**Hand-over note: home charge point, after the customer visit**

The customer fits charge points at private houses. Many of their clients drive cars with a Type 1 inlet and are tired of carrying a loose cable. They want a wall-mounted AC charger with its own fixed lead and plug, for about 20,000 houses a year.

What they need:

- **Supply:** 230 V, 50 Hz, single phase, 32 A. The fitter brings a three-core 10 mm² cable, 14.5 mm over its jacket, up from below.
- **Plug:** Type 1 to SAE J1772 / IEC 62196-2. The nose is 43.8 mm outside, 35.2 mm inside and 33.5 mm long. The car's pins are two of 3.6 mm, one of 2.8 mm and two of 1.5 mm.
- **Lead:** at least 4.5 m outside the case, stowed off the ground.
- **Size:** no more than 260 mm wide, 420 mm high and 140 mm off the wall, without plug and lead. Garages are narrow, so the parked plug must stay within 140 mm of the wall too.
- **Mass:** 3.0 kg at most without the lead. One fitter holds the unit with one hand while hanging it.
- **Fitting:** the mains must be connected without uncovering the electronics. The unit must not lift off the wall without a tool.
- **Place:** outdoors, IP55, IK08 (a 5 J blow), up to 50 °C.
- **Handling:** the parked plug must stand 100 N outward along its nose, away from the wall or downward. People also tug the lead and push the plug home with up to 100 N.
- **Release:** one thumb, 20 N at most. The car must be told to stop before the plug comes free.
- **State:** a light that can be read from the driver's seat.
- **Cost:** 170 euros ex works with the lead, tooling written off over three years.

---

## What the brief loads

The lead sets the hanging load. Copper of 23 mm² weighs 0.2 kg/m. The other 290 mm² of a 20 mm lead, at about 1.3 g/cm³, adds 0.38 kg/m. Five metres weigh 2.9 kg, or 29 N, so I design its supports for 40 N. That leaves out the tug: with 100 N straight down on the outer turn the hanger carries 129 N. The tug acts 60.5 mm from the wall and the lead's weight 37 mm on average, so they tip the hanger with 100 × 60.5 + 29 × 37 = 7120 N·mm. The upper screw sits 66 mm above the gusset's foot and is pulled with 7120 / 66 = 108 N. Across the 24 mm from that screw to the seats' middle, this bends the 30 × 3.5 mm back with 108 × 24 / 61 = 42 MPa, where damp PA6-GF30 breaks at about 100. The hanger, its screws and their hold in the wall must still be tested before release, with sideways tugs too.

At 32 A, two 8.4 mm² cores lose 32² × 10 × 0.0175 / 8.4 = 21 W over those 5 m. That is about 4 W/m, spread along the lead.

I allow 10 W of loss in the case. With 0.2 m² of free surface at 5 W/m²K it runs 10 K above the air, or about 60 °C inside on the hottest day in the shade. There it needs no fan or air slots, which IP55 would make difficult. Full sun can put several times those 10 W into the 0.08 m² of dark front. The temperature inside must still be worked out and measured for that; if the boards get too hot, the covers need a lighter colour or a sunshade.

## Where the plug parks, and what the case is made of

| Choice | Taken | Alternative | Why it loses |
|---|---|---|---|
| Parking | holster in the right side | holster in the front | the handle reaches 178 mm beyond the nose's shoulder, past the 140 mm limit |
| | | separate wall holster | another housing and more holes to drill, against the cost target |
| Case | polycarbonate, 3 mm | cast aluminium, 2.5 mm | at the size limits, 0.41 m² weighs 2.8 kg of the 3.0 allowed |
| | | sheet steel, 1.2 mm | the same area weighs 3.9 kg |
| Wiring access | hatch with four screws | one large lid | bares the electronics on site |
| Lead storage | hanger on the wall below | turns round the case | they cross the holster's mouth |
| Latch | rocking lever with a spring | flexing hook | needs about 32 N at the thumb |

For the flexing hook I take the lever's own arm, 11 × 4.2 mm and 56 mm long. Lifting it 3 mm takes 6000 × 11 × 4.2³ × 3 / (4 × 56³) = 21 N at the hook. A thumb 37 mm behind the pivot needs 32 N.

## 126 mm from wall to front

The depth adds up as 16 mm for the wall plate, 78 for the tub, 7 for the lid and 25 for the covers. The holster's flange is 60 mm wide and lies flat against the tub's side, which largely sets the tub's depth.

The power board stands in the tub and the control board hangs under the lid. The hatch opening is 124 × 70 mm and spans heights 37 to 107 mm. The power board starts at 90 mm, so its lower edge with the terminals shows in the opening.

Two covers hide the lid except for its rim. The fitter removes only the lower one, by one screw from below.

The case hangs by four shoulder screws in keyholes of the wall plate. An M4 screw from below locks it there.

## Keeping water out

The lid's sponge is 3.1 mm thick in a 2.1 mm space, squeezed 32%. The lid's wells land on the tub's towers and stop the squeeze there. An O-ring round each of the ten screws has a 1.5 mm cord in a 1.2 mm groove, squeezed 20%.

The hatch and holster gaskets go from 3 to 2 mm against moulded stops. Both seal on flat faces, so they are cut from sheet. That needs only a steel-rule die, which serves the cost target.

Both glands and the membrane vent point downward.

The handle is not sealed as a whole. It drains through slits, while the crimps are potted, the switch is a sealed type and its board is varnished.

## A latch that tells the car first

The lever turns 5° on a 4 mm pin.

- **Hook:** it sits 56 mm ahead of the pivot and overlaps the catch by 3 mm. It lifts 56 × sin 5° = 4.9 mm, so it clears by 1.9 mm.
- **Switch:** a finger 24 mm behind the pivot presses it. It opens after 0.5 mm, when the hook has risen 0.5 × 56 / 24 = 1.2 mm of its 3.
- **Spring:** 0.7 mm wire, 5.3 mm mean diameter, seven coils. Its rate is 70,000 × 0.7⁴ / (8 × 5.3³ × 7) = 2.0 N/mm. It gives 6 N at rest and 12 N pressed.

A 100 N pull meets the hook 0.8 mm below the pivot and tries to open it with 80 N·mm. The spring holds with 6 × 36 = 216 N·mm. If only the hook's tip bears, the pull makes 230 N·mm, and friction on the hook's face must help.

The lever's bare arm sees 510 / 32 + 100 / 46 = 18 MPa. The catch's 14 × 2 mm bar sees 300 / 9.3 + 100 / 28 = 36 MPa if its ledges give no help. Both are glass-filled nylon.

## Carrying 32 A through the plug

Turned copper sockets hold bought louvre bands that grip the car's pins. A slotted copper socket would be cheaper, but copper loses its spring when warm. The sockets' tips are staggered so that earth mates first and the signals last.

A slotted retainer slips in between the cores after crimping. Resin then covers all five crimps. Ribs in the handle and a clamp in the case each squeeze the 20 mm lead to 18.6 mm, to keep a tug off the conductors.

## Materials and processes at 20,000 a year

| Pieces | Material | Process | What it asks |
|---|---|---|---|
| Tub, lid, hatch, covers, holster | PC V0 | injection moulding | 3 mm main walls, draft, slides for side holes |
| Handle shells, tail cap | PC V0 | injection moulding | shells parted on the middle plane |
| Light bar, light pipe | PC | injection moulding | parted at their flanges |
| Lever, catch, clamp, hanger | PA6-GF30 | injection moulding | cored thick spots |
| Nose, retainer | PA6-GF30 V0 | injection moulding | small draft in the bores |
| Bend relief | TPU | injection moulding | ribs square to the axis |
| Contact seal, face seal, plunger boot | silicone | compression moulding | room to bulge |
| Lid gasket | EPDM foam | foamed in a mould | one flat parting face |
| Hatch and holster gaskets | EPDM foam | die cutting | webs over 3 mm |
| Wall plate | galvanised steel, 2 mm | stamping and bending | holes clear of bends |
| Contacts | copper ETP | turning, silvering | mouth rolled in over the band |
| Latch spring | stainless steel | coiling | closed ends |
| Boards | FR4 | etching and soldering | parts clear of screws |
| Potting | polyurethane | metered pour | nose upright |

**Bought:** lead, ribbon, glands, vent, louvre bands, microswitch, binding post, O-rings, inserts, locknuts, washers and screws.

## Order of assembly

1. Set the inserts. Fit holster, catch, vent, glands and power board to the tub.
2. Thread bend relief and cap on the lead. Crimp the contacts, load the nose, fit the retainer and pot.
3. Lay switch board and nose in the rear shell and close the handle. Fit relief, cap, spring, lever and pin.
4. Lead the cable through its gland, terminate and clamp it.
5. Fit light pipe, control board and seals to the lid. Plug in the ribbon, close the lid and test. Bond the light bar into the upper cover and fit the cover.
6. On site, hang and lock the case, then wire it through the hatch. Fit hatch, lower cover and hanger.

## Check against the brief

| Target | Verdict |
|---|---|
| 32 A at 230 V | to be tested for temperature rise |
| 10 mm² supply from below | met: the gland takes 11 to 17 mm |
| Type 1 fit | to be tested on an inlet: draft takes the nose from 43.45 mm at its tip to 44.0 |
| Lead 4.5 m, stowed | met if the case hangs at least 0.7 m up: 5 m, in three turns that reach about 0.6 m below it |
| 260 × 420 × 140 mm | met for the case: 230 × 368 × 126, over the output gland; the lead's hanger is mounted apart from it |
| Parked plug within 140 mm | met: 84 mm |
| 3.0 kg | met: 2.6 kg by calculation |
| Mains wired with electronics covered | missed in part: the control board stays covered, but the power board's lower edge shows in the hatch. Before release an insulating shield must cover it and leave only the mains terminals open; the model still lacks this shield, and its room between the terminals, the output lead and the hatch has to be worked out, as has its cost |
| No lifting off without a tool | met: lock screw |
| IP55, IK08, 50 °C | to be tested; only a bonded ring holds the light bar against the 5 J blow, and if it gives way the lid must get a stop behind the bar |
| 100 N on plug and lead | to be tested; latch and hanger stresses as above |
| Thumb 20 N | to be tested: about 14 N at the button's middle, but about 20 N at its front edge when pressed square to the slope. Friction and the spring's tolerance come on top, so the spring must get more coils, still with 6 N at rest |
| Car told before release | met: 1.2 mm against 3 mm of hook lift |
| Light readable from the seat | to be tested |
| 170 euros | not costed; served by the built-in holster, die-cut gaskets and moulded case. Parts, lead, labour and tooling have yet to be priced |

Weak spots I accept:

- The parked plug has 2.3 mm of end play and droops about 1°. The hook needs that room to drop.
- The parked plug takes about 215 mm of wall beside the case.
- There is no breaker inside, so the unit relies on one upstream. The fitting instructions require one that suits 32 A and the 10 mm² cable, and the fitter checks it before switching the unit on.
- Reaching the control board means removing both covers and the lid.

design.py (build123d, millimetres) builds the pieces and their assembly, and ends with product, the parts list, where each made piece names the folder of its shop programs. Its other words: bodies: what moves as one, the first standing still; joins: how the copies of a body hold; joints: a tree, each at 0 in the pose drawn; after: joints that move first; stops: copies that meet at the end of a range; followers: pushed along until they touch; springs: their two ends; cables: drawn only; order: each copy with the way it comes from, and how far; show: about six seconds of the product at work; stands: false if it is held, hung or bolted down; mounted: what a wall, door or bench holds; comes_out: pulls right out; along: threaded on before the wire is fixed; in_place: wound, tied or threaded where it sits; carries: the load of its use; yearly: how many are made in a year; spec: the ratings, loads, sizes and flows of such a product; tools: tool points with their payload; harnesses: wires and cables with their ends, holds and runs, cut to length. Part 1 of 2:

FILE: design.py
"""Wall-mounted AC vehicle charger, 230 V 32 A, with a tethered Type 1 plug in a side holster."""
from functools import cache
from math import radians, tan

from build123d import *


# Case: x to the right, y up from its lower edge, z forward from the back of the tub.
WIDTH, HEIGHT, CORNER = 230, 354, 25
WAIST, FOOT, SAG = 210, 216, 3.5  # the sides close in below the waist; the lower edge is bowed
WALL, RIB, GROOVE = 3, 1.8, 2.1
RIM, LID_TOP, FRONT = 78, 85, 110  # depths
TUB_IN, TUB_DRAFT = 3, 1.5
BORDER, SEAM, SKIRT_DRAFT = 4.5, 127, 4
FALL, DROP = 180, 9  # below FALL the front curves back
CREASE, CREASE_FOOT, FACET = 121, 76, 28
BAR_Y, BAR_L, BAR_W, SEGMENTS = 188, 52, 7, 5
LEDS = [((k - (SEGMENTS - 1) / 2) * BAR_L / SEGMENTS, 0) for k in range(SEGMENTS)]
TOWERS = [(s * x, y) for x, y in ((88, 25), (93, 80), (96, 222), (93, 332)) for s in (-1, 1)] + [(0, 335)]
SHORT_TOWER = (0, 19)  # stands on the supply bay
LID_SCREWS = [*TOWERS, SHORT_TOWER]
TOWER, RIBS_X, RIBS_Y = RIM - 3, (-75, -38, 38, 75), (55, 100, 155, 245, 295)
HOOKS, HOOK_Z = [(x, HEIGHT - BORDER - WALL) for x in (-55, 55)], LID_TOP + 3
EARS, EAR_Z, EAR_TOP = [(-85, SEAM - 7), (85, SEAM - 7)], 93, 95.5
TONGUES, TONGUE_Z, COVER_SCREW_Z, LUG_Y = [(x, SEAM) for x in (-66, 0, 66)], 105.9, 89.5, 4.5
BEADS, BEAD_TOP = [(x, y + 3.5) for x, y in TONGUES if x], TONGUE_Z + 0.8
HATCH_Y, OPENING, COAMING = 72, (124, 70), LID_TOP - 11.5  # wiring hatch
HATCH_SCREWS = [(x, y) for x in (-44, 44) for y in (-46, 46)]
PIPE_Z, PIPE_FLANGE = LID_TOP - 0.6, (BAR_L + 10, 16)
POCKET_X, POCKET_W, POCKET_Y, POCKET_Z = 35, 60, 14, 58  # recess for the output gland
BAY_X, BAY_W, BAY_Y = -29, 92, 30  # deeper bay for supply gland, vent and lock screw, open below and behind
OUT_X, CABLE = 40, 20
OUT_Z, VENT_Z, LOCK_Z = 26, 36, 7
GLAND_HOLE, VENT_HOLE = 25.3, 12.3  # for M25 x 1.5 and M12 x 1.5, EN 62444
SUPPLY_X, SUPPLY_CABLE = -OUT_X, 14.5  # supply entry from below
CLAMP_Y, CLAMP_SPAN, CLAMP_EAR, BITE = 42, 34, 4, 0.7
CLAMP_SCREWS = [(OUT_X + s * CLAMP_SPAN / 2, CLAMP_Y) for s in (-1, 1)]
STUDS = [(x, y) for x in (-48, 48) for y in (115, 265)]
SHEET, STAND_OFF, WEB, WING, TAIL = 2, 16, 33, 62, 15  # wall plate, half widths
PLATE_Y, FLANGE_Y, FLANGE_Z = (97, 295), BAY_Y - SHEET / 2 - 0.15, 16
KEY_DROP, KEY_HOLE, KEY_SLOT, STUD_D = 12, 15, 8, 7
KEY_PLAY = (KEY_SLOT - STUD_D) / 2
WALL_SCREWS, WALL_HOLE, LOCK_HOLE = [(0, 60), *((x, y) for x in (-22, 22) for y in (120, 270))], 5.5, 5.2
HANGER_AT, HANGER_W, HANGER_WALL = (230, -150, -STAND_OFF), 30, 3.5  # carries the coiled lead on the wall below
HANGER_SEATS, HANGER_SCREWS = [HANGER_WALL + CABLE / 2 + k * (CABLE + HANGER_WALL) for k in range(3)], [(0, 24), (0, -50)]
PCB = 1.6
POWER_AT, POWER_BOX = (-3, 90, 16), (-84, 0, 76, 140)
POWER_HOLES = [(-70, 14), (0, 8), (70, 8), (-78, 134), (70, 134)]
CONTROL_AT, CONTROL_BOX = (0, BAR_Y, 72.4), (-50, -14, 50, 50)
TERMINAL_X, TERMINAL_PITCH = 42, 10.16
RIBBON_NETS = "+12V +12V GND CP GND TRIP TEST ARM HOLD GND TEMP CT V_L_IN V_N_IN V_L_OUT V_N_OUT".split()
CONTROL_HOLES = [(x, y) for x in (-45, 45) for y in (-9, 45)]

# Plug: x along the nose from its shoulder toward the grip, y up, z forward. The grip has a frame of its own.
DOCK = (113.5, 144, 42)
NOSE_D, NOSE_BORE, NOSE_L = 43.8, 35.2, 33.5  # SAE J1772 / IEC 62196-2 Type 1
BARREL, CREST, SHELL = 25.7, 34.4, 2.5
FLANGE, NECK_D, NECK, SEAL_END, RETAINER_END = 4, 41, 7, 11, 14
COLLAR_D, COLLAR_END, CUP, CUP_END, POT_END, POST = 45, 10, 31, 26, 25, 7  # back of the nose
KEEL, KEEL_W, KEEL_L = 28.7, 8, 28
TUBE_TIP, BODY_FROM, PIN_REACH, CRIMP_END, CRIMP_DEPTH, LIP = -31, -13, -4, 22, 9, 0.5
CONTACTS = {  # pins and places to SAE J1772; earth mates first and the signals last
    "power": dict(at=[(-7.85, 6.8), (7.85, 6.8)], pin=3.6, tube=10.4, tip=-27, band=4.5, seat=10, socket=6, body=7.5, crimp=6.2, wire=4.3, core=5.7),
    "earth": dict(at=[(0, -10.6)], pin=2.8, tube=9.5, tip=-29, band=3.7, seat=10, socket=5, body=6.5, crimp=5.2, wire=3.5, core=4.9),
    "signal": dict(at=[(-10.65, -5.6), (10.65, -5.6)], pin=1.5, tube=7.1, tip=-23, band=2.4, seat=7, socket=3.4, body=5, crimp=2.8, wire=1.5, core=2.4)}
GRIP = Pos(70, 0) * Rot(0, 0, -30)
CAP_FROM, SPIGOT_END, CAP_END, CAP_WALL = 97, 107.5, 114, 2
HEAD_ROWS = [*(((x, -BARREL), (x, CREST), BARREL, 1) for x in (2, 14, 26, 38, 48)),  # lower edge, upper edge, half width, share of the crested section
             ((56.5, -25.6), (57.5, 34.2), 25.4, 1), ((63.5, -24.2), (67, 30.8), 23, 0.75), ((69.5, -22.8), (77.5, 23), 19.8, 0.35), ((75.5, -23.6), (88.5, 14.2), 18.3, 0.1)]
GRIP_ROWS = [(24, -18, 21, 18), (38, -20, 21, 18.2), (52, -22.5, 21, 18.5), (67, -23.8, 21, 18.7), (82, -24, 21, 18.7), (CAP_FROM + 1, -23.7, 21, 18.5)]  # along, lower, upper, half width
CAP_ROWS = [(CAP_FROM + 0.1, -23.7, 21, 18.5), (108.5, -22.7, 20.7, 18.1), (CAP_END, -17, 19.5, 16.8)]
CRESTED = [(0, 0), (.031, .375), (.125, .707), (.267, .927), (.428, 1), (.588, .927), (.73, .72), (.84, .53), (.93, .44), (.985, .26), (1, 0)]  # shares of height and half width
OVAL = [(0, 0), (.024, .38), (.1, .7), (.24, .92), (.42, 1), (.6, .99), (.75, .92), (.865, .77), (.945, .55), (.987, .29), (1, 0)]
FORK_AT, STRIP_AT, CLAMP_AT, CAP_SCREW, RELIEF_L = 36, 56, 84, 103.5, 48
SHELL_SEAT, CAP_SEAT, PIN_SEAT = 4, 17.7, 10  # floors of the counterbores, from the parting
LABEL = (23, -2.5)
SHELL_SCREWS = [(16, 21.7), (31, -19), (57, -19)] + [tuple((GRIP * Pos(p)).position)[:2] for p in ((27, 14.5), (CLAMP_AT, 14.5), (CLAMP_AT, -15.5))]  # from behind
PIVOT, PIN, SWING, LEVER_W = (39, 28), 4, 5, 11
HOOK, HOOK_LOW, CATCH_LOW, CATCH_TOP, CATCH_SCREW = -17, 25.7, 23.2, 28.7, 34
ARM, WEB_W, CATCH_BACK, TOOTH = 4.2, 4, 3.5, HOOK + 2.3  # the hook drops behind the tooth even when the plug droops
LEVER_LOW, FLOOR, CHANNEL_END, BUTTON_END, DRAIN = 27.5, 22, 9, 85, (85.7, 11)
SPRING_AT, SPRING_L, SPRING_D, SPRING_WIRE = (75, CHANNEL_END), 14, 6, 0.7
# At rest the lever holds the plunger 0.3 in: the switch opens when the hook has risen 1.2 of its 3, and is 1.6 in when the hook is free
PLUNGER, SWITCH_TOP = (63, 26.7), 19
SWITCH_X, SWITCH_Y, SWITCH_Z, SWITCH_BOX = PLUNGER[0] - 3, 15.5, -4.3, (35, 9, 67, 18.8)
SWITCH_SCREW, SWITCH_POSTS = (49, SWITCH_Y), [(SWITCH_X + s * 4.15, SWITCH_Y) for s in (-1, 1)]
HOLSTER_BORE, FLARE = 44, 3  # closer than a car's inlet, so that the plug hangs level
DEPTH, TUNNEL_W, TUNNEL_TOP, GASKET, SQUEEZED = 35, 15, 40.5, 3, 2  # holster
HOLSTER_SCREWS = [(x, y) for x in (-21, 21) for y in (-28, 38)]

LIFT = 210
CASE = Pos(0, 0, LIFT) * Rot(90, 0, 0)
PLUG = CASE * Pos(DOCK)
AXIAL = Rot(0, 90, 0)  # lays a round piece's z along the plug's x
SEAT = Pos(0, 0, -8) * Rot(0, TUB_DRAFT, 0)  # the inside of the tub's wall, seen from the holster
TUB_SEAT = Plane(Pos(DOCK) * AXIAL * SEAT)
UNDER = Pos(0, POCKET_Y) * Rot(90.5, 0, 0)  # the roof of the recess, looking down
BAY = Pos(0, BAY_Y - POCKET_Y) * UNDER
OVER = Rot(180, 0, 0)
CUT, KEEP = Mode.SUBTRACT, Mode.INTERSECT
ON = (Align.CENTER, Align.CENTER, Align.MIN)


def level(z):
    return Plane.XY.offset(z)


def shifted(spots, origin):
    return [(x + origin[0], y + origin[1]) for x, y in spots]


def pegs(spots, d, tip, root, mode=Mode.ADD, draft=0.6, on=Plane.XY):
    """Drafted bosses or cored holes: d across at the tip, wider toward the root."""
    radii = (d / 2 + abs(tip - root) * tan(radians(draft)), d / 2)
    with Locations(*[on.location * Pos(x, y, min(tip, root)) for x, y in spots]):
        Cone(*(radii if root < tip else radii[::-1]), abs(tip - root), align=ON, mode=mode)


def pads(spots, length, width, tip, root, mode=Mode.ADD, draft=0.7, on=Plane.XY):
    """Drafted ribs, lugs or pockets: length by width at the tip, wider toward the root."""
    more = 2 * abs(tip - root) * tan(radians(draft))
    pad = Solid.make_loft([Wire.make_rect(length + m, width + m, level(z)) for m, z in ((more, root), (0, tip))], ruled=True)
    add([on.location * Pos(x, y) * pad for x, y in spots], mode=mode)


def drafted(face, amount, angle, mode=Mode.ADD):
    """Extrudes a face, its sides leaning in by angle."""
    base = Plane(face.center(), z_dir=face.normal_at() * amount)
    prism = Solid.extrude(face, face.normal_at() * amount)
    add(prism.draft([f for f in prism.faces() if abs(f.normal_at().dot(base.z_dir)) < 0.5], base, angle), mode=mode)


def turned(*profile):
    """A solid of revolution about z from (diameter, z) corners."""
    with BuildPart() as part:
        with BuildSketch(Plane.XZ):
            Polygon([(d / 2, z) for d, z in profile], align=None)
        revolve(axis=Axis.Z)
    return part.part


# ---- The case

def outline(z, inset=0, border=0):
    """The case seen from the front, moved in by inset. The border narrows toward the lower edge."""
    half, foot, top, low = WIDTH / 2 - inset - border, FOOT / 2 - inset - border / 2, HEIGHT - inset - border, inset + border / 5
    with BuildSketch(level(z)) as sketch:
        with BuildLine():
            Polyline((-half, WAIST), (-half, top), (half, top), (half, WAIST))
            for s in (-1, 1):
                TangentArc((s * half, WAIST), (s * foot, low + SAG), tangent=(0, -1))
            ThreePointArc((-foot, low + SAG), (0, low), (foot, low + SAG))
        make_face()
        fillet([v for v in sketch.vertices() if abs(v.Y - WAIST) > 1], CORNER - inset - border * 0.8)
    return sketch.sketch.face()


def slab(z0, z1, inset, draft, border=0):
    """The outline drawn from z0 to z1, narrowing by the draft."""
    return Solid.make_loft([outline(z, inset + abs(z - z0) * tan(radians(draft)), border).wire() for z in (z0, z1)], ruled=True)


def band(outer, inner, z0, z1):
    return slab(z0, z1, outer, 1).cut(slab(z0, z1, inner, -1))


def tub_form(inset):
    """The tub as a solid, moved in by inset."""
    with BuildPart() as form:
        add(slab(RIM, inset, TUB_IN + inset, TUB_DRAFT))
        fillet(form.edges().group_by(Axis.Z)[0], 6 - inset)
        for x, width, deep in ((POCKET_X, POCKET_W, POCKET_Y), (BAY_X, BAY_W, BAY_Y)):
            with BuildSketch(), Locations((x, 0)):
                RectangleRounded(width + 2 * inset, 2 * (deep + inset), 2 + inset)
            extrude(amount=POCKET_Z + inset, taper=0.5, mode=CUT)
    return form.part


def make_tub():
    with BuildPart() as webs:  # tie the towers to the wall, and level the holster's seat
        pads([(x + (16 if x > 0 else -16), y) for x, y in TOWERS if x], 24, 1.2, TOWER - 3, 1, draft=0.5)
        pads([(x, y + 11) for x, y in TOWERS if not x], 1.2, 15, TOWER - 3, 1, draft=0.5)
        pads(shifted([SHORT_TOWER], (0, -11)), 1.5, 15, TOWER - 3, POCKET_Z, draft=0.5)
        with BuildSketch(TUB_SEAT):
            Polygon((-32, -41), (41, -42), (41, 54), (-32, 53), align=None)
        extrude(amount=8)
        add(tub_form(WALL / 2), mode=KEEP)
    with BuildPart() as tub:
        add(tub_form(0))
        add(tub_form(WALL), mode=CUT)
        add(webs.part)
        pegs(TOWERS, 12, TOWER, 2, draft=0.7)
        pegs([SHORT_TOWER], 12, TOWER, POCKET_Z + 2, draft=0.7)
        pegs(LID_SCREWS, 7.5, TOWER - 12, 0, CUT, 0.7)
        pegs(STUDS, 11, 11.5, 2)
        pegs(shifted(POWER_HOLES, POWER_AT), 6.5, POWER_AT[2], 2)
        pegs(CLAMP_SCREWS, 7.5, OUT_Z, 2)
        pads([(OUT_X, CLAMP_Y + y) for y in (-4.5, 0, 4.5)], CLAMP_SPAN - 6, RIB, OUT_Z, 2, draft=0.5)  # saddle of the cable clamp
        with Locations((OUT_X, CLAMP_Y, OUT_Z + BITE)):
            Cylinder(CABLE / 2, 12, rotation=(90, 0, 0), mode=CUT)
        pegs(shifted(POWER_HOLES, POWER_AT), 2.2, WALL, POWER_AT[2], CUT)
        pegs(CLAMP_SCREWS, 2.45, WALL, OUT_Z, CUT)
        pads([(0, BAY_Y + 6.5)], 9.6, 10, LOCK_Z + 5, 2)  # boss of the lock screw
        with Locations(*[(x, y, TOWER) for x, y in LID_SCREWS], BAY * Pos(0, LOCK_Z)):  # seats of the inserts: thread + 1, as their maker asks
            Hole(2.5, 9.5)
        with Locations(STUDS):
            Cylinder(3, 9, align=ON, mode=CUT)
        for place, d in ((UNDER * Pos(OUT_X, OUT_Z), GLAND_HOLE), (BAY * Pos(0, VENT_Z), VENT_HOLE), (BAY * Pos(SUPPLY_X, OUT_Z), GLAND_HOLE)):
            with Locations(place):
                Cylinder(d / 2, 2 * WALL + 1, mode=CUT)
        drafted(TUB_SEAT.offset(WALL) * holster_flange(-1), 6, -20, CUT)
        drafted(TUB_SEAT.offset(-1) * holster_mouth(SHELL + 0.5), 5, -3, CUT)
        pegs(HOLSTER_SCREWS, 3.8, -0.5, WALL + 1, CUT, 2.5, TUB_SEAT)
    return tub.part


def plaque(spot, size, corner, grow, start, end, draft=1, mode=Mode.ADD):
    """A rounded rectangle, moved out by grow, that narrows from start to end."""
    with BuildSketch(level(start), mode=Mode.PRIVATE) as sketch, Locations(spot):
        RectangleRounded(size[0] + 2 * grow, size[1] + 2 * grow, corner + grow)
    extrude(sketch.sketch, end - start, taper=draft, mode=mode)


def make_lid():
    under = LID_TOP - WALL
    with BuildPart() as ribs:  # stiffen the plate and guide the covers' skirts
        pads([(0, y) for y in RIBS_Y], WIDTH, RIB, LID_TOP + 4, LID_TOP - 1)
        pads([(x, HEIGHT / 2) for x in RIBS_X], RIB, HEIGHT - 80, LID_TOP + 4, LID_TOP - 1)
        pads([(0, HATCH_Y)], OPENING[0] + 19, OPENING[1] + 37, under, LID_TOP + 5, CUT)
        add(slab(under, FRONT, WALL + 0.3, SKIRT_DRAFT, BORDER), mode=KEEP)
    with BuildPart() as lid:
        loft([outline(RIM - 2), outline(under, 0.15), outline(LID_TOP, 0, BORDER)], ruled=True)
        add(slab(RIM - 2, under, 8.5, 1), mode=CUT)
        add(band(2.4, 6.6, RIM - 2, RIM + GROOVE), mode=CUT)  # gasket groove
        add(ribs.part)
        pegs(LID_SCREWS, 15, TOWER, under + 1, draft=1)
        pegs(LID_SCREWS, 10.5, RIM, LID_TOP, CUT, 1)
        pegs(LID_SCREWS, 4.7, TOWER, RIM, CUT)
        with Locations([(x, y, TOWER) for x, y in LID_SCREWS]):  # grooves for the O-rings that seal the screws; they cling to the core
            add(turned((8.2, 0), (12.4, 0), (12.35, 1.2), (8.25, 1.2)), mode=CUT)
        plaque((0, HATCH_Y), OPENING, 6, 2, under + 1, COAMING)  # collar of the wiring hatch
        plaque((0, HATCH_Y), OPENING, 6, 0, LID_TOP, COAMING, mode=CUT)
        pegs(shifted(HATCH_SCREWS, (0, HATCH_Y)), 10, COAMING, under + 1)
        with Locations([(x, y + HATCH_Y, LID_TOP) for x, y in HATCH_SCREWS]):
            Hole(2.5, 9.5)
        pegs(shifted(CONTROL_HOLES, CONTROL_AT), 6.5, CONTROL_AT[2] + PCB, under + 1)
        pegs(shifted(CONTROL_HOLES, CONTROL_AT), 2.2, under + 0.7, CONTROL_AT[2] + PCB, CUT)
        pegs(EARS, 7.5, EAR_Z, under + 1)
        pegs(EARS, 2.7, LID_TOP - 0.5, EAR_Z, CUT)
        pads([(0, BAR_Y)], BAR_L, 6, under, LID_TOP, CUT)
        plaque((0, BAR_Y), PIPE_FLANGE, 3, 0.1, LID_TOP, PIPE_Z, mode=CUT)  # locates the light pipe and holds its glue
        pads(shifted(HOOKS, (0, -1.8)), 16, 2.5, HOOK_Z + 2.6, under + 1)  # hooks for the upper cover
        pads(shifted(HOOKS, (0, -0.2)), 15, 3, HOOK_Z + 2.6, HOOK_Z + 0.3)
        pads([(0, LUG_Y + 3.6)], 8, 7, COVER_SCREW_Z + 4, under + 1)  # lug for the lower cover's screw
        with Locations((0, LUG_Y + 4.5, COVER_SCREW_Z)):
            Cylinder(2, 11, rotation=(90, 0, 0), mode=CUT)
    return lid.part


def make_lid_gasket():
    return band(2.7, 6.3, RIM + GROOVE, RIM + GROOVE - 3.1)  # sponge, squeezed by a third


def make_hatch():  # its spigot stiffens it and carries the gasket
    top = SQUEEZED + WALL
    with BuildPart() as hatch:
        plaque((0, 0), (OPENING[0], OPENING[1] + 18), 0, 8, SQUEEZED, top)
        plaque((0, 0), OPENING, 6, -0.3, SQUEEZED, SQUEEZED - 10)
        plaque((0, 0), OPENING, 6, -2.1, SQUEEZED - 10, SQUEEZED, mode=CUT)
        pegs(HATCH_SCREWS, 9, 0, top - 1)  # stops that limit the gasket's squeeze
        pegs(HATCH_SCREWS, 4.5, 0, top, CUT)
    return hatch.part


def make_hatch_gasket():  # self-adhesive sponge
    with BuildPart() as gasket:
        plaque((0, 0), OPENING, 6, 5, 0, GASKET, 0)
        plaque((0, 0), OPENING, 6, 0, 0, GASKET, 0, CUT)
    return gasket.part


@cache
def cover_form(inset):
    """Both covers as one solid, moved in by inset: a flat front that falls back between two widening facets."""
    def section(y):
        t = 1 - y / FALL
        z, x = FRONT - inset - DROP * t * t, CREASE + (CREASE_FOOT - CREASE) * t - inset / 4
        low = z - 60 * tan(radians(FACET))
        with BuildSketch(Plane.XZ.offset(-y)) as sketch:
            Polygon((x + 60, low), (x, z), (-x, z), (-x - 60, low), align=None)
            fillet(sketch.vertices().group_by(Axis.Y)[-1], 40 - inset)
        return sketch.sketch.face()

    with BuildPart() as form:
        loft([section(FALL * k / 4) for k in range(5)])
        extrude(section(FALL), HEIGHT - FALL, (0, 1, 0))
        add(slab(LID_TOP, FRONT + 5, inset, SKIRT_DRAFT, BORDER), mode=KEEP)
        if not inset:
            skirt = [f for f in form.faces() if abs(f.normal_at().Z) < 0.2]
            crown = [e for f in form.faces() if f.normal_at().Z > 0.5 for e in f.edges()]
            fillet([e for f in skirt for e in f.edges() if e in crown], 2)
    return form.part


def seam(side):
    return Plane((0, SEAM + side * 0.1, LID_TOP), z_dir=(0, side, -tan(radians(1))))


def make_upper_cover():
    with BuildPart() as cover:
        add(cover_form(0))
        add(cover_form(WALL), mode=CUT)
        with BuildSketch(level(FRONT - WALL - 1)), Locations((0, BAR_Y)):
            SlotOverall(BAR_L + 0.3, BAR_W + 0.3)
        extrude(amount=WALL + 2, taper=1, mode=CUT)
        pads(HOOKS, 17, 3, HOOK_Z + 3, HOOK_Z, CUT, 0)  # slots for the lid's hooks
        pads([(x, SEAM + 1) for x, _ in EARS], 14, 3, EAR_Z, FRONT - WALL)  # ears, hidden by the lower cover
        split(bisect_by=seam(1))
        pads([(x, SEAM - 5.5) for x, _ in EARS], 14, 14, EAR_Z, EAR_TOP)
        pegs(EARS, 3.9, EAR_TOP, EAR_Z, CUT)
        pads(BEADS, 9, 0.6, BEAD_TOP + 0.2, TONGUE_Z, CUT, 50)
    return cover.part


def make_lower_cover():
    with BuildPart() as cover:
        add(cover_form(0))
        add(cover_form(WALL), mode=CUT)
        pads(TONGUES, 20, 10, TONGUE_Z - 1.8, TONGUE_Z + 1)
        split(bisect_by=seam(-1))
        pads(TONGUES, 20, 10, TONGUE_Z - 1.8, TONGUE_Z)  # tongues under the upper cover
        pads(BEADS, 8, 0.5, BEAD_TOP, TONGUE_Z - 0.1, draft=50)  # snap 0.4 into it, and carry the cover while its screw is out
        pads([(0, 1.4)], 30, 2, COVER_SCREW_Z + 5.5, LID_TOP, draft=3)
        with Locations(Pos(0, 0.4, COVER_SCREW_Z) * Rot(90, 0, 0)):
            CounterSinkHole(1.7, 3.4, 6, 90)
    return cover.part


def make_light_bar():
    with BuildPart() as bar:
        with BuildSketch():
            SlotOverall(BAR_L, BAR_W)
        extrude(amount=WALL, taper=1)
        with BuildSketch():
            SlotOverall(BAR_L + 7, BAR_W + 7)
        extrude(amount=-1.5, taper=1)
        pads(LEDS, 7.4, 3.6, WALL - 1.5, -1.5, CUT)
        pads([(x + BAR_L / SEGMENTS / 2, 0) for x, _ in LEDS[:-1]], 0.4, BAR_W + 1, WALL - 0.3, WALL + 0.1, CUT, 30)  # lines between the segments
    return bar.part


def make_light_pipe():
    with BuildPart() as pipe:
        plaque((0, 0), PIPE_FLANGE, 3, 0, 0, 2.5)
        pads(LEDS, 6.5, 3, FRONT - PIPE_Z - WALL - 2, 1, draft=1)
        pads(LEDS, 5, 3.2, CONTROL_AT[2] + PCB + 2.5 - PIPE_Z, 1, draft=1)
    return pipe.part


def holster_mouth(grow):
    """The dummy SAE J1772 inlet: bore, keyway and latch tunnel."""
    with BuildSketch() as sketch:
        Circle(22.55 + grow)
        for width, reach in ((TUNNEL_W, TUNNEL_TOP), (7, -25.8)):
            with Locations((0, reach / 2)):
                RectangleRounded(width + 2 * grow, abs(reach) + 2 * grow, 0.5 + grow)
    return sketch.sketch.face()


def holster_flange(grow=0):
    with BuildSketch() as sketch, Locations((0, 6)):
        RectangleRounded(60 + 2 * grow, 88 + 2 * grow, 8)
    return sketch.sketch.face()


def make_holster():
    seat, widest = Plane(SEAT), -11
    with BuildPart() as holster:
        for end in (0, -DEPTH - SHELL):
            drafted(level(widest) * holster_mouth(SHELL + 0.2), end - widest, 0.7)
        drafted(seat.offset(-SQUEEZED) * holster_flange(), -WALL, 2.5)
        spots = [tuple((SEAT * Pos(p)).position)[:2] for p in HOLSTER_SCREWS]
        pegs(HOLSTER_SCREWS, 7, 0, -2, draft=3, on=seat)  # stops that limit the gasket's squeeze
        pegs(spots, 7, -21, widest)
        pegs(spots, 2.65, -19.2, -6, CUT)
        pegs([(0, CATCH_SCREW)], 6.5, -DEPTH - 12, -DEPTH - 1)
        pegs([(0, CATCH_SCREW)], 2.2, -DEPTH - 10.3, -DEPTH + 1, CUT)
        pegs([(0, 0)], HOLSTER_BORE, -DEPTH, 0, CUT)
        pegs([(0, 0)], HOLSTER_BORE, -FLARE, 0, CUT, 35)
        pads([(0, (CATCH_LOW + TUNNEL_TOP) / 2)], TUNNEL_W - 0.4, TUNNEL_TOP - CATCH_LOW, -DEPTH, 0, CUT, 0.55)
        pads([(0, 21)], 10, 8, -DEPTH, 0, CUT, 0.55)
        pads([(0, -22)], 6.4, 7, -DEPTH, 0, CUT, 0.8)  # keyway, which drains outward
        pads([(0, -22)], 6.4, 6.4, -FLARE, 0, CUT, 35)
    return holster.part


def make_holster_gasket():
    with BuildPart() as gasket:
        with BuildSketch():
            add(holster_flange())
            add(holster_mouth(SHELL + 0.5), mode=CUT)
            with Locations(HOLSTER_SCREWS):
                Circle(3.8, mode=CUT)
        extrude(amount=GASKET)
    return gasket.part


def make_catch():
    with BuildPart() as catch:
        with BuildSketch():
            Polygon((-DEPTH, CATCH_LOW), (TOOTH + 8.2, CATCH_LOW), (TOOTH + 8.2, CATCH_LOW + 1.5), (TOOTH + 1.2, CATCH_TOP), (TOOTH, CATCH_TOP), (TOOTH, CATCH_LOW + 2),
                    (CATCH_BACK - DEPTH, CATCH_LOW + 2), (CATCH_BACK - DEPTH, TUNNEL_TOP - 1), (-DEPTH, TUNNEL_TOP - 1), align=None)
        extrude(amount=TUNNEL_W / 2 - 0.5, both=True, taper=0.5)
        pegs([(CATCH_SCREW, 0)], 3.2, CATCH_BACK + 0.5 - DEPTH, -DEPTH, CUT, on=Plane.YZ)
    return catch.part


def make_cable_clamp():
    with BuildPart() as clamp:
        with BuildSketch(Plane.XZ):
            with Locations((0, -BITE)):
                Circle(CABLE / 2 + 3.5)
            Rectangle(CLAMP_SPAN + 14, 2 * CLAMP_EAR)
            with Locations((0, -BITE)):
                Circle(CABLE / 2, mode=CUT)
        extrude(amount=7, both=True)
        with BuildSketch():
            SlotCenterToCenter(CLAMP_SPAN, 12)
        extrude(amount=CABLE, taper=1, mode=KEEP)
        ears = [(s * CLAMP_SPAN / 2, 0) for s in (-1, 1)]
        pegs(ears, 3.9, CLAMP_EAR, 0, CUT)
    return clamp.part


def make_wall_plate():
    back, middle = -STAND_OFF + SHEET / 2, 1.5 * SHEET
    with BuildPart() as plate:
        with BuildSketch(Plane.XZ.offset(-PLATE_Y[0])):
            with BuildLine():
                FilletPolyline((-WING, -SHEET / 2), (-WEB, -SHEET / 2), (-WEB, back), (WEB, back), (WEB, -SHEET / 2), (WING, -SHEET / 2), radius=middle)
            trace(line_width=SHEET)
        extrude(amount=PLATE_Y[1] - PLATE_Y[0], dir=(0, 1, 0))
        with BuildSketch(Plane.YZ):
            with BuildLine():
                FilletPolyline((PLATE_Y[0], back), (FLANGE_Y, back), (FLANGE_Y, FLANGE_Z), radius=middle)
            trace(line_width=SHEET)
        extrude(amount=TAIL, both=True)
        fillet([e for e in plate.edges().filter_by(Axis.Z) if abs(e.center().X) > WING - 1] + list(plate.edges().filter_by(Axis.Y).group_by(Axis.Z)[-1]), 5)
        fillet([e for e in plate.edges().filter_by(Axis.Z) if abs(abs(e.center().X) - TAIL) < 0.1 and e.center().Y > PLATE_Y[0] - 1], 3)
        with BuildSketch():
            with Locations(shifted(STUDS, (0, KEY_DROP))):
                Circle(KEY_HOLE / 2)
            with Locations(shifted(STUDS, (0, KEY_DROP / 2 + KEY_PLAY))):
                SlotCenterToCenter(KEY_DROP, KEY_SLOT, rotation=90)
            with Locations(WALL_SCREWS):
                Circle(WALL_HOLE / 2)
        extrude(amount=-STAND_OFF, mode=CUT)
        with Locations((0, BAY_Y, LOCK_Z)):
            Cylinder(LOCK_HOLE / 2, 6, rotation=(90, 0, 0), mode=CUT)
    return plate.part


def make_cable_hanger():  # a seat for each turn of the lead, on a gusset
    reach = CABLE / 2 + HANGER_WALL
    with BuildPart() as hanger:
        with BuildSketch(Plane.YZ, mode=Mode.PRIVATE) as comb:
            with Locations((-13, HANGER_WALL / 2)):
                Rectangle(94, HANGER_WALL)
            with Locations([(0, z) for z in HANGER_SEATS]):
                Circle(reach)
                Rectangle(reach, 2 * reach, align=(Align.MIN, Align.CENTER))
                Circle(CABLE / 2, mode=CUT)
                Rectangle(reach, CABLE, align=(Align.MIN, Align.CENTER), mode=CUT)
        for s in (-1, 1):
            drafted(comb.sketch.face(), s * HANGER_W / 2, 0.6)
        with BuildSketch(Plane.YZ):
            Polygon((-42, 2), (-5, 2), (-5, HANGER_SEATS[-1]), (1 - reach, HANGER_SEATS[-1]), align=None)
            with Locations([(0, z) for z in HANGER_SEATS]):
                Circle(CABLE / 2 + 1, mode=CUT)
        extrude(amount=1.4, both=True)
        pegs(HANGER_SCREWS, WALL_HOLE, HANGER_WALL + 0.5, 0, CUT)
    return hanger.part


def board(box, holes, d):
    x0, y0, x1, y1 = box
    with BuildPart() as part:
        with BuildSketch():
            with Locations((x0, y0)):
                Rectangle(x1 - x0, y1 - y0, align=Align.MIN)
            with Locations(holes):
                Circle(d / 2, mode=CUT)
        extrude(amount=PCB)
    return part.part


def make_power_board():
    return board(POWER_BOX, POWER_HOLES, 3.2)


def make_control_board():
    return board(CONTROL_BOX, CONTROL_HOLES, 3.2)


def make_switch_board():
    return board(SWITCH_BOX, [SWITCH_SCREW, *SWITCH_POSTS], 2.4)


# ---- The plug

def half_section(low, high, half, crested, inset):
    """The handle's section in front of the parting, from its lower to its upper edge, moved in by inset."""
    low, rise = Vector(low), Vector(high) - Vector(low)
    shares = [Vector(a) * crested + Vector(b) * (1 - crested) for a, b in zip(CRESTED, OVAL)]
    points = [low + rise * s.X + Vector(0, 0, half * s.Y) for s in shares]
    up = rise.normalized()
    ways = [Vector(0, 0, 1), *((b - a).normalized() for a, b in zip(points, points[2:])), Vector(0, 0, -1)]
    points = [p + w.cross(up.cross(Vector(0, 0, 1))) * inset for p, w in zip(points, ways)]
    ends = [(w + up * 0.04) * ((a - b).length / step) for w, a, b, step in ((ways[0], *points[:2], 1), (ways[-1], *points[-2:], 0.7))]
    curve = Edge.make_spline(points, ends, parameters=[0, 1, 2, 3, 4, 5, 6, 6.9, 7.6, 8.2, 8.9], scale=False)
    return Wire([curve, Edge.make_line(points[-1], points[0])])


def grip_row(along, low, high, half):
    return (GRIP * Pos(along, low)).position, (GRIP * Pos(along, high)).position, half, 0


def handle_rows():
    """The rows of head and grip, with a faired row between each two."""
    rows = [(Vector(a), Vector(b), w, c) for a, b, w, c in HEAD_ROWS] + [grip_row(*r) for r in GRIP_ROWS]
    past = [[2 * p - q for p, q in zip(*pair)] for pair in (rows[:2], rows[:-3:-1])]
    long = [past[0], *rows, past[1]]
    between = [[((b + c) * 9 - a - d) / 16 for a, b, c, d in zip(*long[k:k + 4])] for k in range(len(rows) - 1)]
    return [r for pair in zip(rows, between) for r in pair] + rows[-1:]


def across(frame, x, side, lean):
    """A plane across the handle that keeps one side, and leans by the draft."""
    return Plane(frame * Pos(x, 0) * Rot(0, 90 * side + lean, 0))


@cache
def handle_form(inset, ends=0):
    """Half the handle with the cap's spigot, moved in by inset, and by ends at its end walls."""
    with BuildPart() as spigot:
        rows = [(CAP_FROM - 6, *CAP_ROWS[0][1:]), CAP_ROWS[1]]
        add(Solid.make_loft([half_section(*grip_row(*r), CAP_WALL + 0.1 + inset * 0.8) for r in rows]))
        split(bisect_by=across(GRIP, SPIGOT_END - ends, -1, -0.7))
    with BuildPart() as form:
        add(Solid.make_loft([half_section(*r, inset) for r in handle_rows()]))
        split(bisect_by=across(Pos(), FLANGE + 0.05 + ends, 1, 0.7))
        split(bisect_by=across(GRIP, CAP_FROM - ends, -1, -0.7))
        add(spigot.part)
    return form.part


def lever_slot():
    with BuildPart() as slot:
        with BuildSketch():
            Polygon((0, LEVER_LOW), (62, LEVER_LOW), (71, FLOOR + 0.5), (78, CHANNEL_END + 3), (BUTTON_END + 1, CHANNEL_END + 3), (BUTTON_END + 1, 40), (0, 40), align=None)
        extrude(amount=LEVER_W / 2 + 0.4, taper=0.7)
    return slot.part


def lap(inset, width, rise, mode=Mode.ADD):
    """Strips along the lower and the upper seam, for the lip and its rebate."""
    rows = [(low, high, (high - low).normalized()) for low, high, *_ in handle_rows()[1:-1]]
    for edge in ([(low, up) for low, _, up in rows], [(high, -up) for _, high, up in rows if high.X > BUTTON_END + 20]):
        sections = []
        for z, half in ((-rise / 5, width / 2), (rise, width / 2 - 0.05)):
            a, b = (Edge.make_spline([p + inward * (inset + s * half) + (0, 0, z) for p, inward in edge]) for s in (-1, 1))
            sections.append(Wire([a, Edge.make_line(a @ 1, b @ 1), b, Edge.make_line(b @ 0, a @ 0)]))
        add(Solid.make_loft(sections, ruled=True), mode=mode)


def weep_holes(mode=CUT):
    """Slits in the lower seam, too narrow for a 1 mm probe, at the low points of head and grip"""
    for frame, spot in ((Pos(), (43, -24.5)), (GRIP, (CLAMP_AT - 7, -22.7))):
        pads([spot], 6, 5, 0.4, -1.5, mode, on=Plane(frame))


@cache
def handle_shell():
    """What both halves share, drawn in front of the parting."""
    x, y = SPRING_AT
    with BuildPart() as inside:
        with BuildSketch():  # floor of the lever's channel
            Polygon((5, 23.5), (24, 23.5), (32, FLOOR - 2), (x - 7, FLOOR - 2), (x - 7, y - 2), (99, y - 2), (99, y), (x - 5, y), (x - 5, FLOOR), (32.3, FLOOR), (24.3, 25.5), (5, 25.5), align=None)
        extrude(amount=BARREL, taper=-0.5)
        pads([(x + s * 2.4, y + 1.5) for s in (-1, 1)], 1.2, 5, SPRING_D / 2 - 0.2, BARREL)  # ribs that seat the spring
        pegs([PIVOT], 8, LEVER_W / 2 + 0.4, 16)
        pads([(CLAMP_AT + s, 0) for s in (-3.2, 0, 3.2)], 1.2, 50, 0, BARREL, on=Plane(GRIP))  # ribs that clamp the cable
        add(handle_form(SHELL / 2), mode=KEEP)
    with BuildPart() as shell:
        add(handle_form(0))
        with BuildSketch():
            Polygon((FLANGE + 0.2, -KEEL), (KEEL_L - 2, -KEEL), (KEEL_L + 2, 1.5 - BARREL), (FLANGE + 0.2, 1.5 - BARREL), align=None)
        extrude(amount=KEEL_W / 2, taper=5)
        add(handle_form(SHELL, 2.6), mode=CUT)
        add(inside.part)
        add(lever_slot(), mode=CUT)
        with Locations(Pos(PLUNGER[0], FLOOR - 1, -0.05) * Rot(90, 0, 0)):  # squeezes the plunger's boot
            Cylinder(3.6, 3, mode=CUT)
        with Locations(Pos(FLANGE - 1, 0, -0.1) * AXIAL):
            Cylinder(NECK_D / 2 + 0.2, 4.5, align=ON, mode=CUT)
        pads([(FLANGE + 1.25, s * 21) for s in (-1, 1)], 4.5, 3, 1.45, 0, CUT)  # notches for the nose's lugs
        with Locations(GRIP * Pos(CLAMP_AT, 0, -BITE) * AXIAL):
            Cylinder(CABLE / 2, 9, mode=CUT)
        with Locations(GRIP * Pos(SPIGOT_END - 1, 0, -0.3) * AXIAL):
            Cylinder(CABLE / 2 + 0.8, 5, mode=CUT)
        pegs([PIVOT], PIN + 0.1, LEVER_W / 2, PIN_SEAT, CUT)
        pegs([PIVOT], 5.6, PIN_SEAT, 18, CUT, 2)
        pegs([DRAIN], 3, 0.5, 18, CUT)
        with BuildPart(mode=CUT):  # recess for the rating label
            pads([LABEL], 32, 17, 20, 30, draft=3)
            Cylinder(BARREL - 0.6, 100, rotation=(0, 90, 0), mode=CUT)
    return shell.part


def make_handle_front():
    with BuildPart() as bosses:
        pegs(SHELL_SCREWS, 6.2, 0, BARREL)
        add(handle_form(SHELL / 2), mode=KEEP)
    with BuildPart() as shell:
        add(handle_shell())
        add(bosses.part)
        lap(1.85, 1.1, -1.2)
        weep_holes()
        pegs(SHELL_SCREWS, 5.4, -1.4, 0.5)  # spigots that locate the other half
        pegs(SHELL_SCREWS, 2.2, 11.5, -1.4, CUT)
    return shell.part


def make_handle_back():
    with BuildPart() as bosses:
        pegs(SHELL_SCREWS, 8.6, 0, BARREL)
        pegs([SWITCH_SCREW, *SWITCH_POSTS], 5, -SWITCH_Z, BARREL)
        pegs([(CAP_SCREW, 0)], 5.5, CABLE / 2 + 0.6, BARREL, on=Plane(GRIP))
        add(handle_form(SHELL / 2), mode=KEEP)
    with BuildPart() as shell:
        add(handle_shell())
        add(bosses.part)
        lap(1.95, 1.6, 1.4, CUT)
        weep_holes()
        pegs(SHELL_SCREWS, 5.9, SHELL_SEAT, BARREL, CUT)
        pegs(SHELL_SCREWS, 5.6, 1.4, 0, CUT)
        pegs(SHELL_SCREWS, 3.2, SHELL_SEAT, 0, CUT)
        pegs([SWITCH_SCREW], 1.65, 13, -SWITCH_Z, CUT)
        pegs(SWITCH_POSTS, 2.2, 9, -SWITCH_Z, CUT)  # locate the switch in the piece that carries the pivot
        pegs([(CAP_SCREW, 0)], 1.65, CABLE / 2, 18, CUT, on=Plane(GRIP))
        mirror(about=Plane.XY, mode=Mode.REPLACE)
    return shell.part


def cap_form(inset):
    """The tail cap as a solid in the grip's frame, moved in by inset."""
    curves = [half_section((x, low), (x, high), half, 0, inset).edges().sort_by(SortBy.LENGTH)[-1] for x, low, high, half in CAP_ROWS]
    return Solid.make_loft([Wire([c, c.mirror(Plane.XY)]) for c in curves], ruled=True)


def make_tail_cap():
    with BuildPart() as cap:
        add(cap_form(0))
        add(cap_form(CAP_WALL).split(Plane.YZ.offset(CAP_END - CAP_WALL), Keep.BOTTOM), mode=CUT)
        pegs([(0, 0)], 25.4, CAP_END, CAP_END - 3, CUT, on=Plane.YZ)
        pegs([(CAP_SCREW, 0)], 2.5, -15, -20, CUT)
        pegs([(CAP_SCREW, 0)], 4.6, -CAP_SEAT, -20, CUT)
    return cap.part


def make_bend_relief():
    """Its flange lies between the shells and the cap."""
    ribs = [p for k in range(7) for z, d in [(1 + 6.5 * k, 28 - 0.6 * k)] for p in ((d - 3, z), (d, z + 0.3), (d - 0.3, z + 3.7), (max(d - 3.5, 23), z + 4))]
    flange = SPIGOT_END - CAP_END
    return turned((CABLE + 1, flange), (28, flange), (28, -CAP_WALL), (25, -CAP_WALL), *[(max(d, 23), z) for d, z in ribs], (23, RELIEF_L), (CABLE + 0.4, RELIEF_L))


def make_nose():
    with BuildPart() as nose:
        pegs([(0, 0)], NOSE_D - 0.35, -NOSE_L, 0, draft=0.5)
        chamfer(nose.edges().sort_by(Axis.Z)[0], 1.2)
        pads([(0, -21.7)], 5.2, 5.6, 6 - NOSE_L, 0, draft=0.5)  # key, with a tapered tip
        pads([(0, -21.7)], 2.2, 2.6, 2 - NOSE_L, 6 - NOSE_L, draft=20)
        with BuildSketch(mode=Mode.PRIVATE) as flange:
            Circle(BARREL)
            with Locations((0, 4 - KEEL)):
                RectangleRounded(KEEL_W, 8, 1)
        drafted(flange.face(), FLANGE, 1)
        pegs([(0, 0)], NECK_D, NECK, FLANGE)
        pegs([(0, 0)], COLLAR_D, COLLAR_END, NECK, draft=1)  # the shells' front wall lies between flange and collar
        pegs([(0, 0)], CUP + 3.2, CUP_END, COLLAR_END)  # cup in which the crimps are potted
        pegs([(0, 0)], CUP, NECK, CUP_END, CUT)
        pegs([(0, 0)], NOSE_BORE - 0.3, NECK - 4, -NOSE_L, CUT, 0.5)
        pads([(0, -17.5)], 2, 3, NECK - 4, -NOSE_L, CUT, 0.5)  # drain groove over the key
        pads([(0, s * 20.7) for s in (-1, 1)], 2.6, 3, NECK, FLANGE)  # lugs against turning
        pegs([(0, 0)], POST, SEAL_END, NECK)
        pegs([(0, 0)], 2.25, NECK - 3, SEAL_END, CUT)
        for c in CONTACTS.values():
            pegs(c["at"], c["tube"] - 0.5, TUBE_TIP, NECK - 3, draft=0.5)
            pegs(c["at"], c["body"] + 0.15, BODY_FROM - 0.1, NECK, CUT)
            pegs(c["at"], c["socket"] + 0.25, c["tip"] - 0.4, BODY_FROM, CUT)
            pegs(c["at"], c["pin"] + 0.4, c["tip"] - 0.4, TUBE_TIP, CUT, 8)
    return nose.part


def make_face_seal():  # meets the face of the car's inlet
    return ring(31.6, NOSE_BORE + 0.4, 0, 3.5)


def make_contact_seal():  # grips cup, post and contacts, and keeps the resin out of the sockets
    with BuildPart() as seal:
        pegs([(0, 0)], CUP + 0.6, SEAL_END - NECK, 0)
        pegs([(0, 0)], POST - 0.6, SEAL_END - NECK, 0, CUT)
        for c in CONTACTS.values():
            pegs(c["at"], c["body"] - 0.6, SEAL_END - NECK, 0, CUT)
    return seal.part


def make_retainer():  # its slots are open outward, so that it goes between the cores after they are crimped
    with BuildPart() as retainer:
        with BuildSketch(level(SEAL_END), mode=Mode.PRIVATE) as star:
            Circle(CUP / 2 - 0.2)
            for c in CONTACTS.values():
                for spot in c["at"]:
                    SlotCenterPoint(2 * Vector(spot), spot, c["crimp"] + 0.4, mode=CUT)
            Circle(1.6, mode=CUT)
        drafted(star.sketch.face(), RETAINER_END - SEAL_END, 1)
    return retainer.part


def make_potting():  # covers all five crimps and 3 of their insulation
    with BuildPart() as resin:
        pegs([(0, 0)], CUP, NECK, POT_END)
        split(bisect_by=level(RETAINER_END))
        add(Pos(0, 0, RETAINER_END) * pan_screw(2.9, 9.5, 5.5, 2.4), mode=CUT)
        for c in CONTACTS.values():
            with Locations(c["at"]):
                add(turned((0, SEAL_END), (c["crimp"], SEAL_END), (c["crimp"], CRIMP_END), (c["core"], CRIMP_END), (c["core"], CUP_END), (0, CUP_END)), mode=CUT)
    return resin.part


def mouth(c):
    """Where a socket ends as turned, before its mouth is rolled in to a lip."""
    return round(c["tip"] - LIP * (c["band"] ** 2 - (c["pin"] + 0.3) ** 2) / (c["socket"] ** 2 - c["band"] ** 2), 1)


def contact(c, rolled=True):
    """A socket that clears its pin by 0.3, with a seat and a lip for the louvre band that grips it, and a crimp barrel."""
    bore, step, stop = c["pin"] + 0.3, c["tip"] + LIP + c["seat"], CRIMP_END - CRIMP_DEPTH
    tip = c["tip"] if rolled else mouth(c)
    lip = [(c["band"], tip + LIP), (bore, tip + LIP), (bore, tip)] if rolled else [(c["band"], tip)]
    return turned((0, PIN_REACH + 0.3 * bore), (bore, PIN_REACH), (bore, step + 0.3 * (c["band"] - bore)), (c["band"], step), *lip,
                  (c["socket"] - 0.4, tip), (c["socket"], tip + 0.2), (c["socket"], BODY_FROM), (c["body"], BODY_FROM), (c["body"], SEAL_END), (c["crimp"], SEAL_END),
                  (c["crimp"], CRIMP_END - 0.2), (c["crimp"] - 0.4, CRIMP_END), (c["wire"], CRIMP_END), (c["wire"], stop), (0, stop - 0.3 * c["wire"]))


def make_power_contact():
    return contact(CONTACTS["power"])


def make_earth_contact():
    return contact(CONTACTS["earth"])


def make_signal_contact():
    return contact(CONTACTS["signal"])


def make_latch_lever():
    x, seat = SPRING_AT[0], SPRING_AT[1] + SPRING_L
    heel = [(Vector(u, CHANNEL_END + 0.05) - PIVOT).rotate(Axis.Z, SWING) + PIVOT for u in (82.5, 79.5)]  # meets the channel's floor
    with BuildPart() as lever:
        with BuildSketch(mode=Mode.PRIVATE) as side:
            with BuildLine():
                Polyline((68, 32), (BUTTON_END - 1, 23.2), (BUTTON_END, 21.5), *heel, (81.3, 20.7), (x + 3.5, seat), (x - 3.3, seat), (x - 4.5, seat + 4), (x - 13, CREST - ARM),
                         (HOOK, CREST - ARM), (HOOK, HOOK_LOW), (HOOK - 2, HOOK_LOW), (HOOK - 8, 31), (HOOK - 5, CREST), (57, CREST))
                TangentArc((57, CREST), (68, 32), tangent=(1, 0))
            make_face()
            with Locations(PIVOT):
                Circle(4.2)
        for s in (-1, 1):
            drafted(side.face(), s * LEVER_W / 2, 0.6)
        with BuildSketch():  # web, with the finger that works the switch
            Polygon((-5, 32), (-2, LEVER_LOW), (PLUNGER[0] - 4, LEVER_LOW), (PLUNGER[0] - 2, PLUNGER[1]), (x - 3, PLUNGER[1]), (PLUNGER[0], 32), align=None)
        extrude(amount=WEB_W / 2, both=True, taper=0.6)
        pegs([(x, 0)], 3.8, 3 - seat, -1 - seat, draft=3, on=Plane.XZ)
        for s in (-1, 1):
            pegs([PIVOT], PIN + 0.1, 0, s * LEVER_W / 2, CUT)
            pegs([(HOOK - 3, 30.8)], 3.4, s * 1.5, s * LEVER_W / 2, CUT)
    return lever.part


def make_plunger_boot():  # a grommet in the channel's floor, whose cone grips the plunger and folds with it
    return turned((5.9, -0.8), (9.5, -0.8), (9.5, 0), (7.5, 0), (7.5, 2), (9.5, 2), (9.5, 2.8), (6.4, 2.8), (3.4, 4.3), (2.2, 4.3), (2.2, 3.6), (3.3, 3.6), (5.9, 2.3))


def make_latch_spring():
    return ring(SPRING_D - 2 * SPRING_WIRE, SPRING_D, 0, SPRING_L)


# ---- Bought parts

def ring(bore, d, z0, z1):
    return turned((bore, z0), (d, z0), (d, z1), (bore, z1))


def pan_screw(d, length, head, high, point=True):
    tip = [(0.2 * d, -length), (d, 0.8 * d - length)] if point else [(0.8 * d, -length), (d, 0.5 - length)]
    return turned((0, -length), *tip, (d, 0), (head, 0), (head, 0.55 * high), (0.65 * head, high), (0, high))


def hex_part(profile, flats, z0, z1, bore):
    with BuildPart() as part:
        with BuildSketch(level(z0)):
            RegularPolygon(flats / 2, 6, major_radius=False)
        extrude(amount=z1 - z0)
        if profile:
            add(turned(*profile))
        if bore:
            Cylinder(bore / 2, 80, mode=CUT)
    return part.part


def gland(bore):
    with BuildPart() as part:
        add(hex_part([(0, -11), (25, -11), (25, 9), (32.5, 9), (32.5, 25), (31, 27.2), (27, 28.2), (0, 28.2)], 30, 0, 5, bore))
        with Locations((0, 0, 9)), PolarLocations(17.2, 18):  # flutes of the cap nut
            Cylinder(1.6, 20, align=ON, mode=CUT)
    return part.part


def louvre_band(c):
    """A waisted spring band, shut in between the socket's step and its rolled lip. Its slits are left out"""
    start, middle, end = (c["tip"] + LIP + c["seat"] * k / 2 for k in range(3))
    return turned((c["band"], start), (c["pin"] + 0.2, middle), (c["band"], end), (c["band"] - 0.4, end), (c["pin"] - 0.2, middle), (c["band"] - 0.4, start))


def make_latch_switch():
    with BuildPart() as switch:
        with Locations((SWITCH_X, SWITCH_TOP - 3.25)):
            Box(13.3, 6.5, -2 * (SWITCH_Z + PCB))
        with Locations([(x, y, SWITCH_Z - 3.4) for x, y in SWITCH_POSTS]):
            Cylinder(1.1, 6, align=ON)
        with Locations(Pos(PLUNGER[0], SWITCH_TOP) * Rot(90, 0, 0)):
            Cylinder(1.25, 11, mode=CUT)
    return switch.part

if __name__ == "__main__":
    NOSE, UP = PLUG * AXIAL, Rot(-90, 0, 0)
    screw_22, screw_29, screw_29_long = pan_screw(2.2, 6.5, 4.2, 1.8), pan_screw(2.9, 9.5, 5.5, 2.4), pan_screw(2.9, 13, 5.5, 2.4)
    screw_35, screw_35_long, wall_screw = pan_screw(3.5, 9.5, 6.6, 2.9), pan_screw(3.5, 13, 6.6, 2.9), pan_screw(4.8, 38, 9.1, 4)
    screw_m4, washer = pan_screw(4, 10, 8, 3.1, False), ring(4.3, 9, 0, 0.8)
    screw_m3 = turned((0, -10), (3, -10), (3, -1.86), (6.7, 0), (0, 0))
    insert_m4, insert_m5 = ring(4, 5, -8, 0), ring(5, 6, -8, 0)
    stud = turned((0, -7), (5, -7), (5, 0), (STUD_D, 0), (STUD_D, 2.5), (11, 2.5), (11, 5.2), (0, 5.2))
    pivot = turned((2.5, -PIN_SEAT), (PIN, -PIN_SEAT), (PIN, PIN_SEAT), (5, PIN_SEAT), (5, PIN_SEAT + 1), (PIN, PIN_SEAT + 1.5), (0, PIN_SEAT + 1.5), (0, 8 - PIN_SEAT), (2.5, 8 - PIN_SEAT))
    locknut = hex_part(None, 32, -6, 0, 25)
    vent = hex_part([(0, -10), (12, -10), (12, 2), (15, 2), (15, 6), (0, 6)], 16, 0, 3, 0)
    power_contact, signal_contact = make_power_contact(), make_signal_contact()
    assembly = Compound(children=[
        CASE * make_tub(),  # Tub-1
        CASE * make_lid(),  # Lid-1
        CASE * make_lid_gasket(),  # Lid gasket-1
        CASE * Pos(0, HATCH_Y, LID_TOP) * make_hatch(),  # Hatch-1
        CASE * Pos(0, HATCH_Y, LID_TOP + SQUEEZED - GASKET) * make_hatch_gasket(),  # Hatch gasket-1
        CASE * make_upper_cover(),  # Upper cover-1
        CASE * make_lower_cover(),  # Lower cover-1
        CASE * Pos(0, BAR_Y, FRONT - WALL) * make_light_bar(),  # Light bar-1
        CASE * Pos(0, BAR_Y, PIPE_Z) * make_light_pipe(),  # Light pipe-1
        NOSE * make_holster(),  # Holster-1
        NOSE * SEAT * Pos(0, 0, -SQUEEZED) * make_holster_gasket(),  # Holster gasket-1
        PLUG * make_catch(),  # Catch-1
        CASE * Pos(OUT_X, CLAMP_Y, OUT_Z) * make_cable_clamp(),  # Cable clamp-1
        CASE * make_wall_plate(),  # Wall plate-1
        CASE * Pos(HANGER_AT) * make_cable_hanger(),  # Cable hanger-1
        CASE * Pos(POWER_AT) * make_power_board(),  # Power board-1
        CASE * Pos(CONTROL_AT) * make_control_board(),  # Control board-1
        PLUG * make_handle_front(),  # Handle front-1
        PLUG * make_handle_back(),  # Handle back-1
        PLUG * GRIP * make_tail_cap(),  # Tail cap-1
        PLUG * GRIP * Pos(CAP_END, 0) * AXIAL * make_bend_relief(),  # Bend relief-1
        NOSE * make_nose(),  # Nose-1
        NOSE * Pos(0, 0, NECK) * make_contact_seal(),  # Contact seal-1
        NOSE * Pos(0, 0, -0.5) * make_face_seal(),  # Face seal-1
        NOSE * make_retainer(),  # Retainer-1
        NOSE * make_potting(),  # Potting-1
        *[NOSE * Pos(p) * power_contact for p in CONTACTS["power"]["at"]],  # Power contact
        NOSE * Pos(CONTACTS["earth"]["at"][0]) * make_earth_contact(),  # Earth contact-1
        *[NOSE * Pos(p) * signal_contact for p in CONTACTS["signal"]["at"]],  # Signal contact
        *[NOSE * Pos(p) * louvre_band(CONTACTS["power"]) for p in CONTACTS["power"]["at"]],  # Power band
        NOSE * Pos(CONTACTS["earth"]["at"][0]) * louvre_band(CONTACTS["earth"]),  # Earth band-1
        *[NOSE * Pos(p) * louvre_band(CONTACTS["signal"]) for p in CONTACTS["signal"]["at"]],  # Signal band
        PLUG * make_latch_lever(),  # Latch lever-1
        PLUG * Pos(SPRING_AT) * UP * make_latch_spring(),  # Latch spring-1
        PLUG * Pos(0, 0, SWITCH_Z) * make_switch_board(),  # Switch board-1
        PLUG * make_latch_switch(),  # Latch switch-1
        PLUG * Pos(PLUNGER) * UP * turned((0, -10), (2.4, -10), (2.4, -0.6), (1, 0), (0, 0)),  # Switch plunger-1
        PLUG * Pos(PLUNGER[0], FLOOR - 2) * UP * make_plunger_boot(),  # Plunger boot-1
        PLUG * Pos(PIVOT) * pivot,  # Pivot pin-1
        PLUG * Pos(*PIVOT, -PIN_SEAT) * OVER * pan_screw(2.5, 6, 5, 2.1, False),  # Pivot screw-1
        CASE * UNDER * Pos(OUT_X, OUT_Z) * gland(CABLE),  # Output gland-1
        CASE * BAY * Pos(SUPPLY_X, OUT_Z) * gland(SUPPLY_CABLE),  # Supply gland-1
        CASE * UNDER * Pos(OUT_X, OUT_Z, -WALL) * locknut,  # Gland nut-1
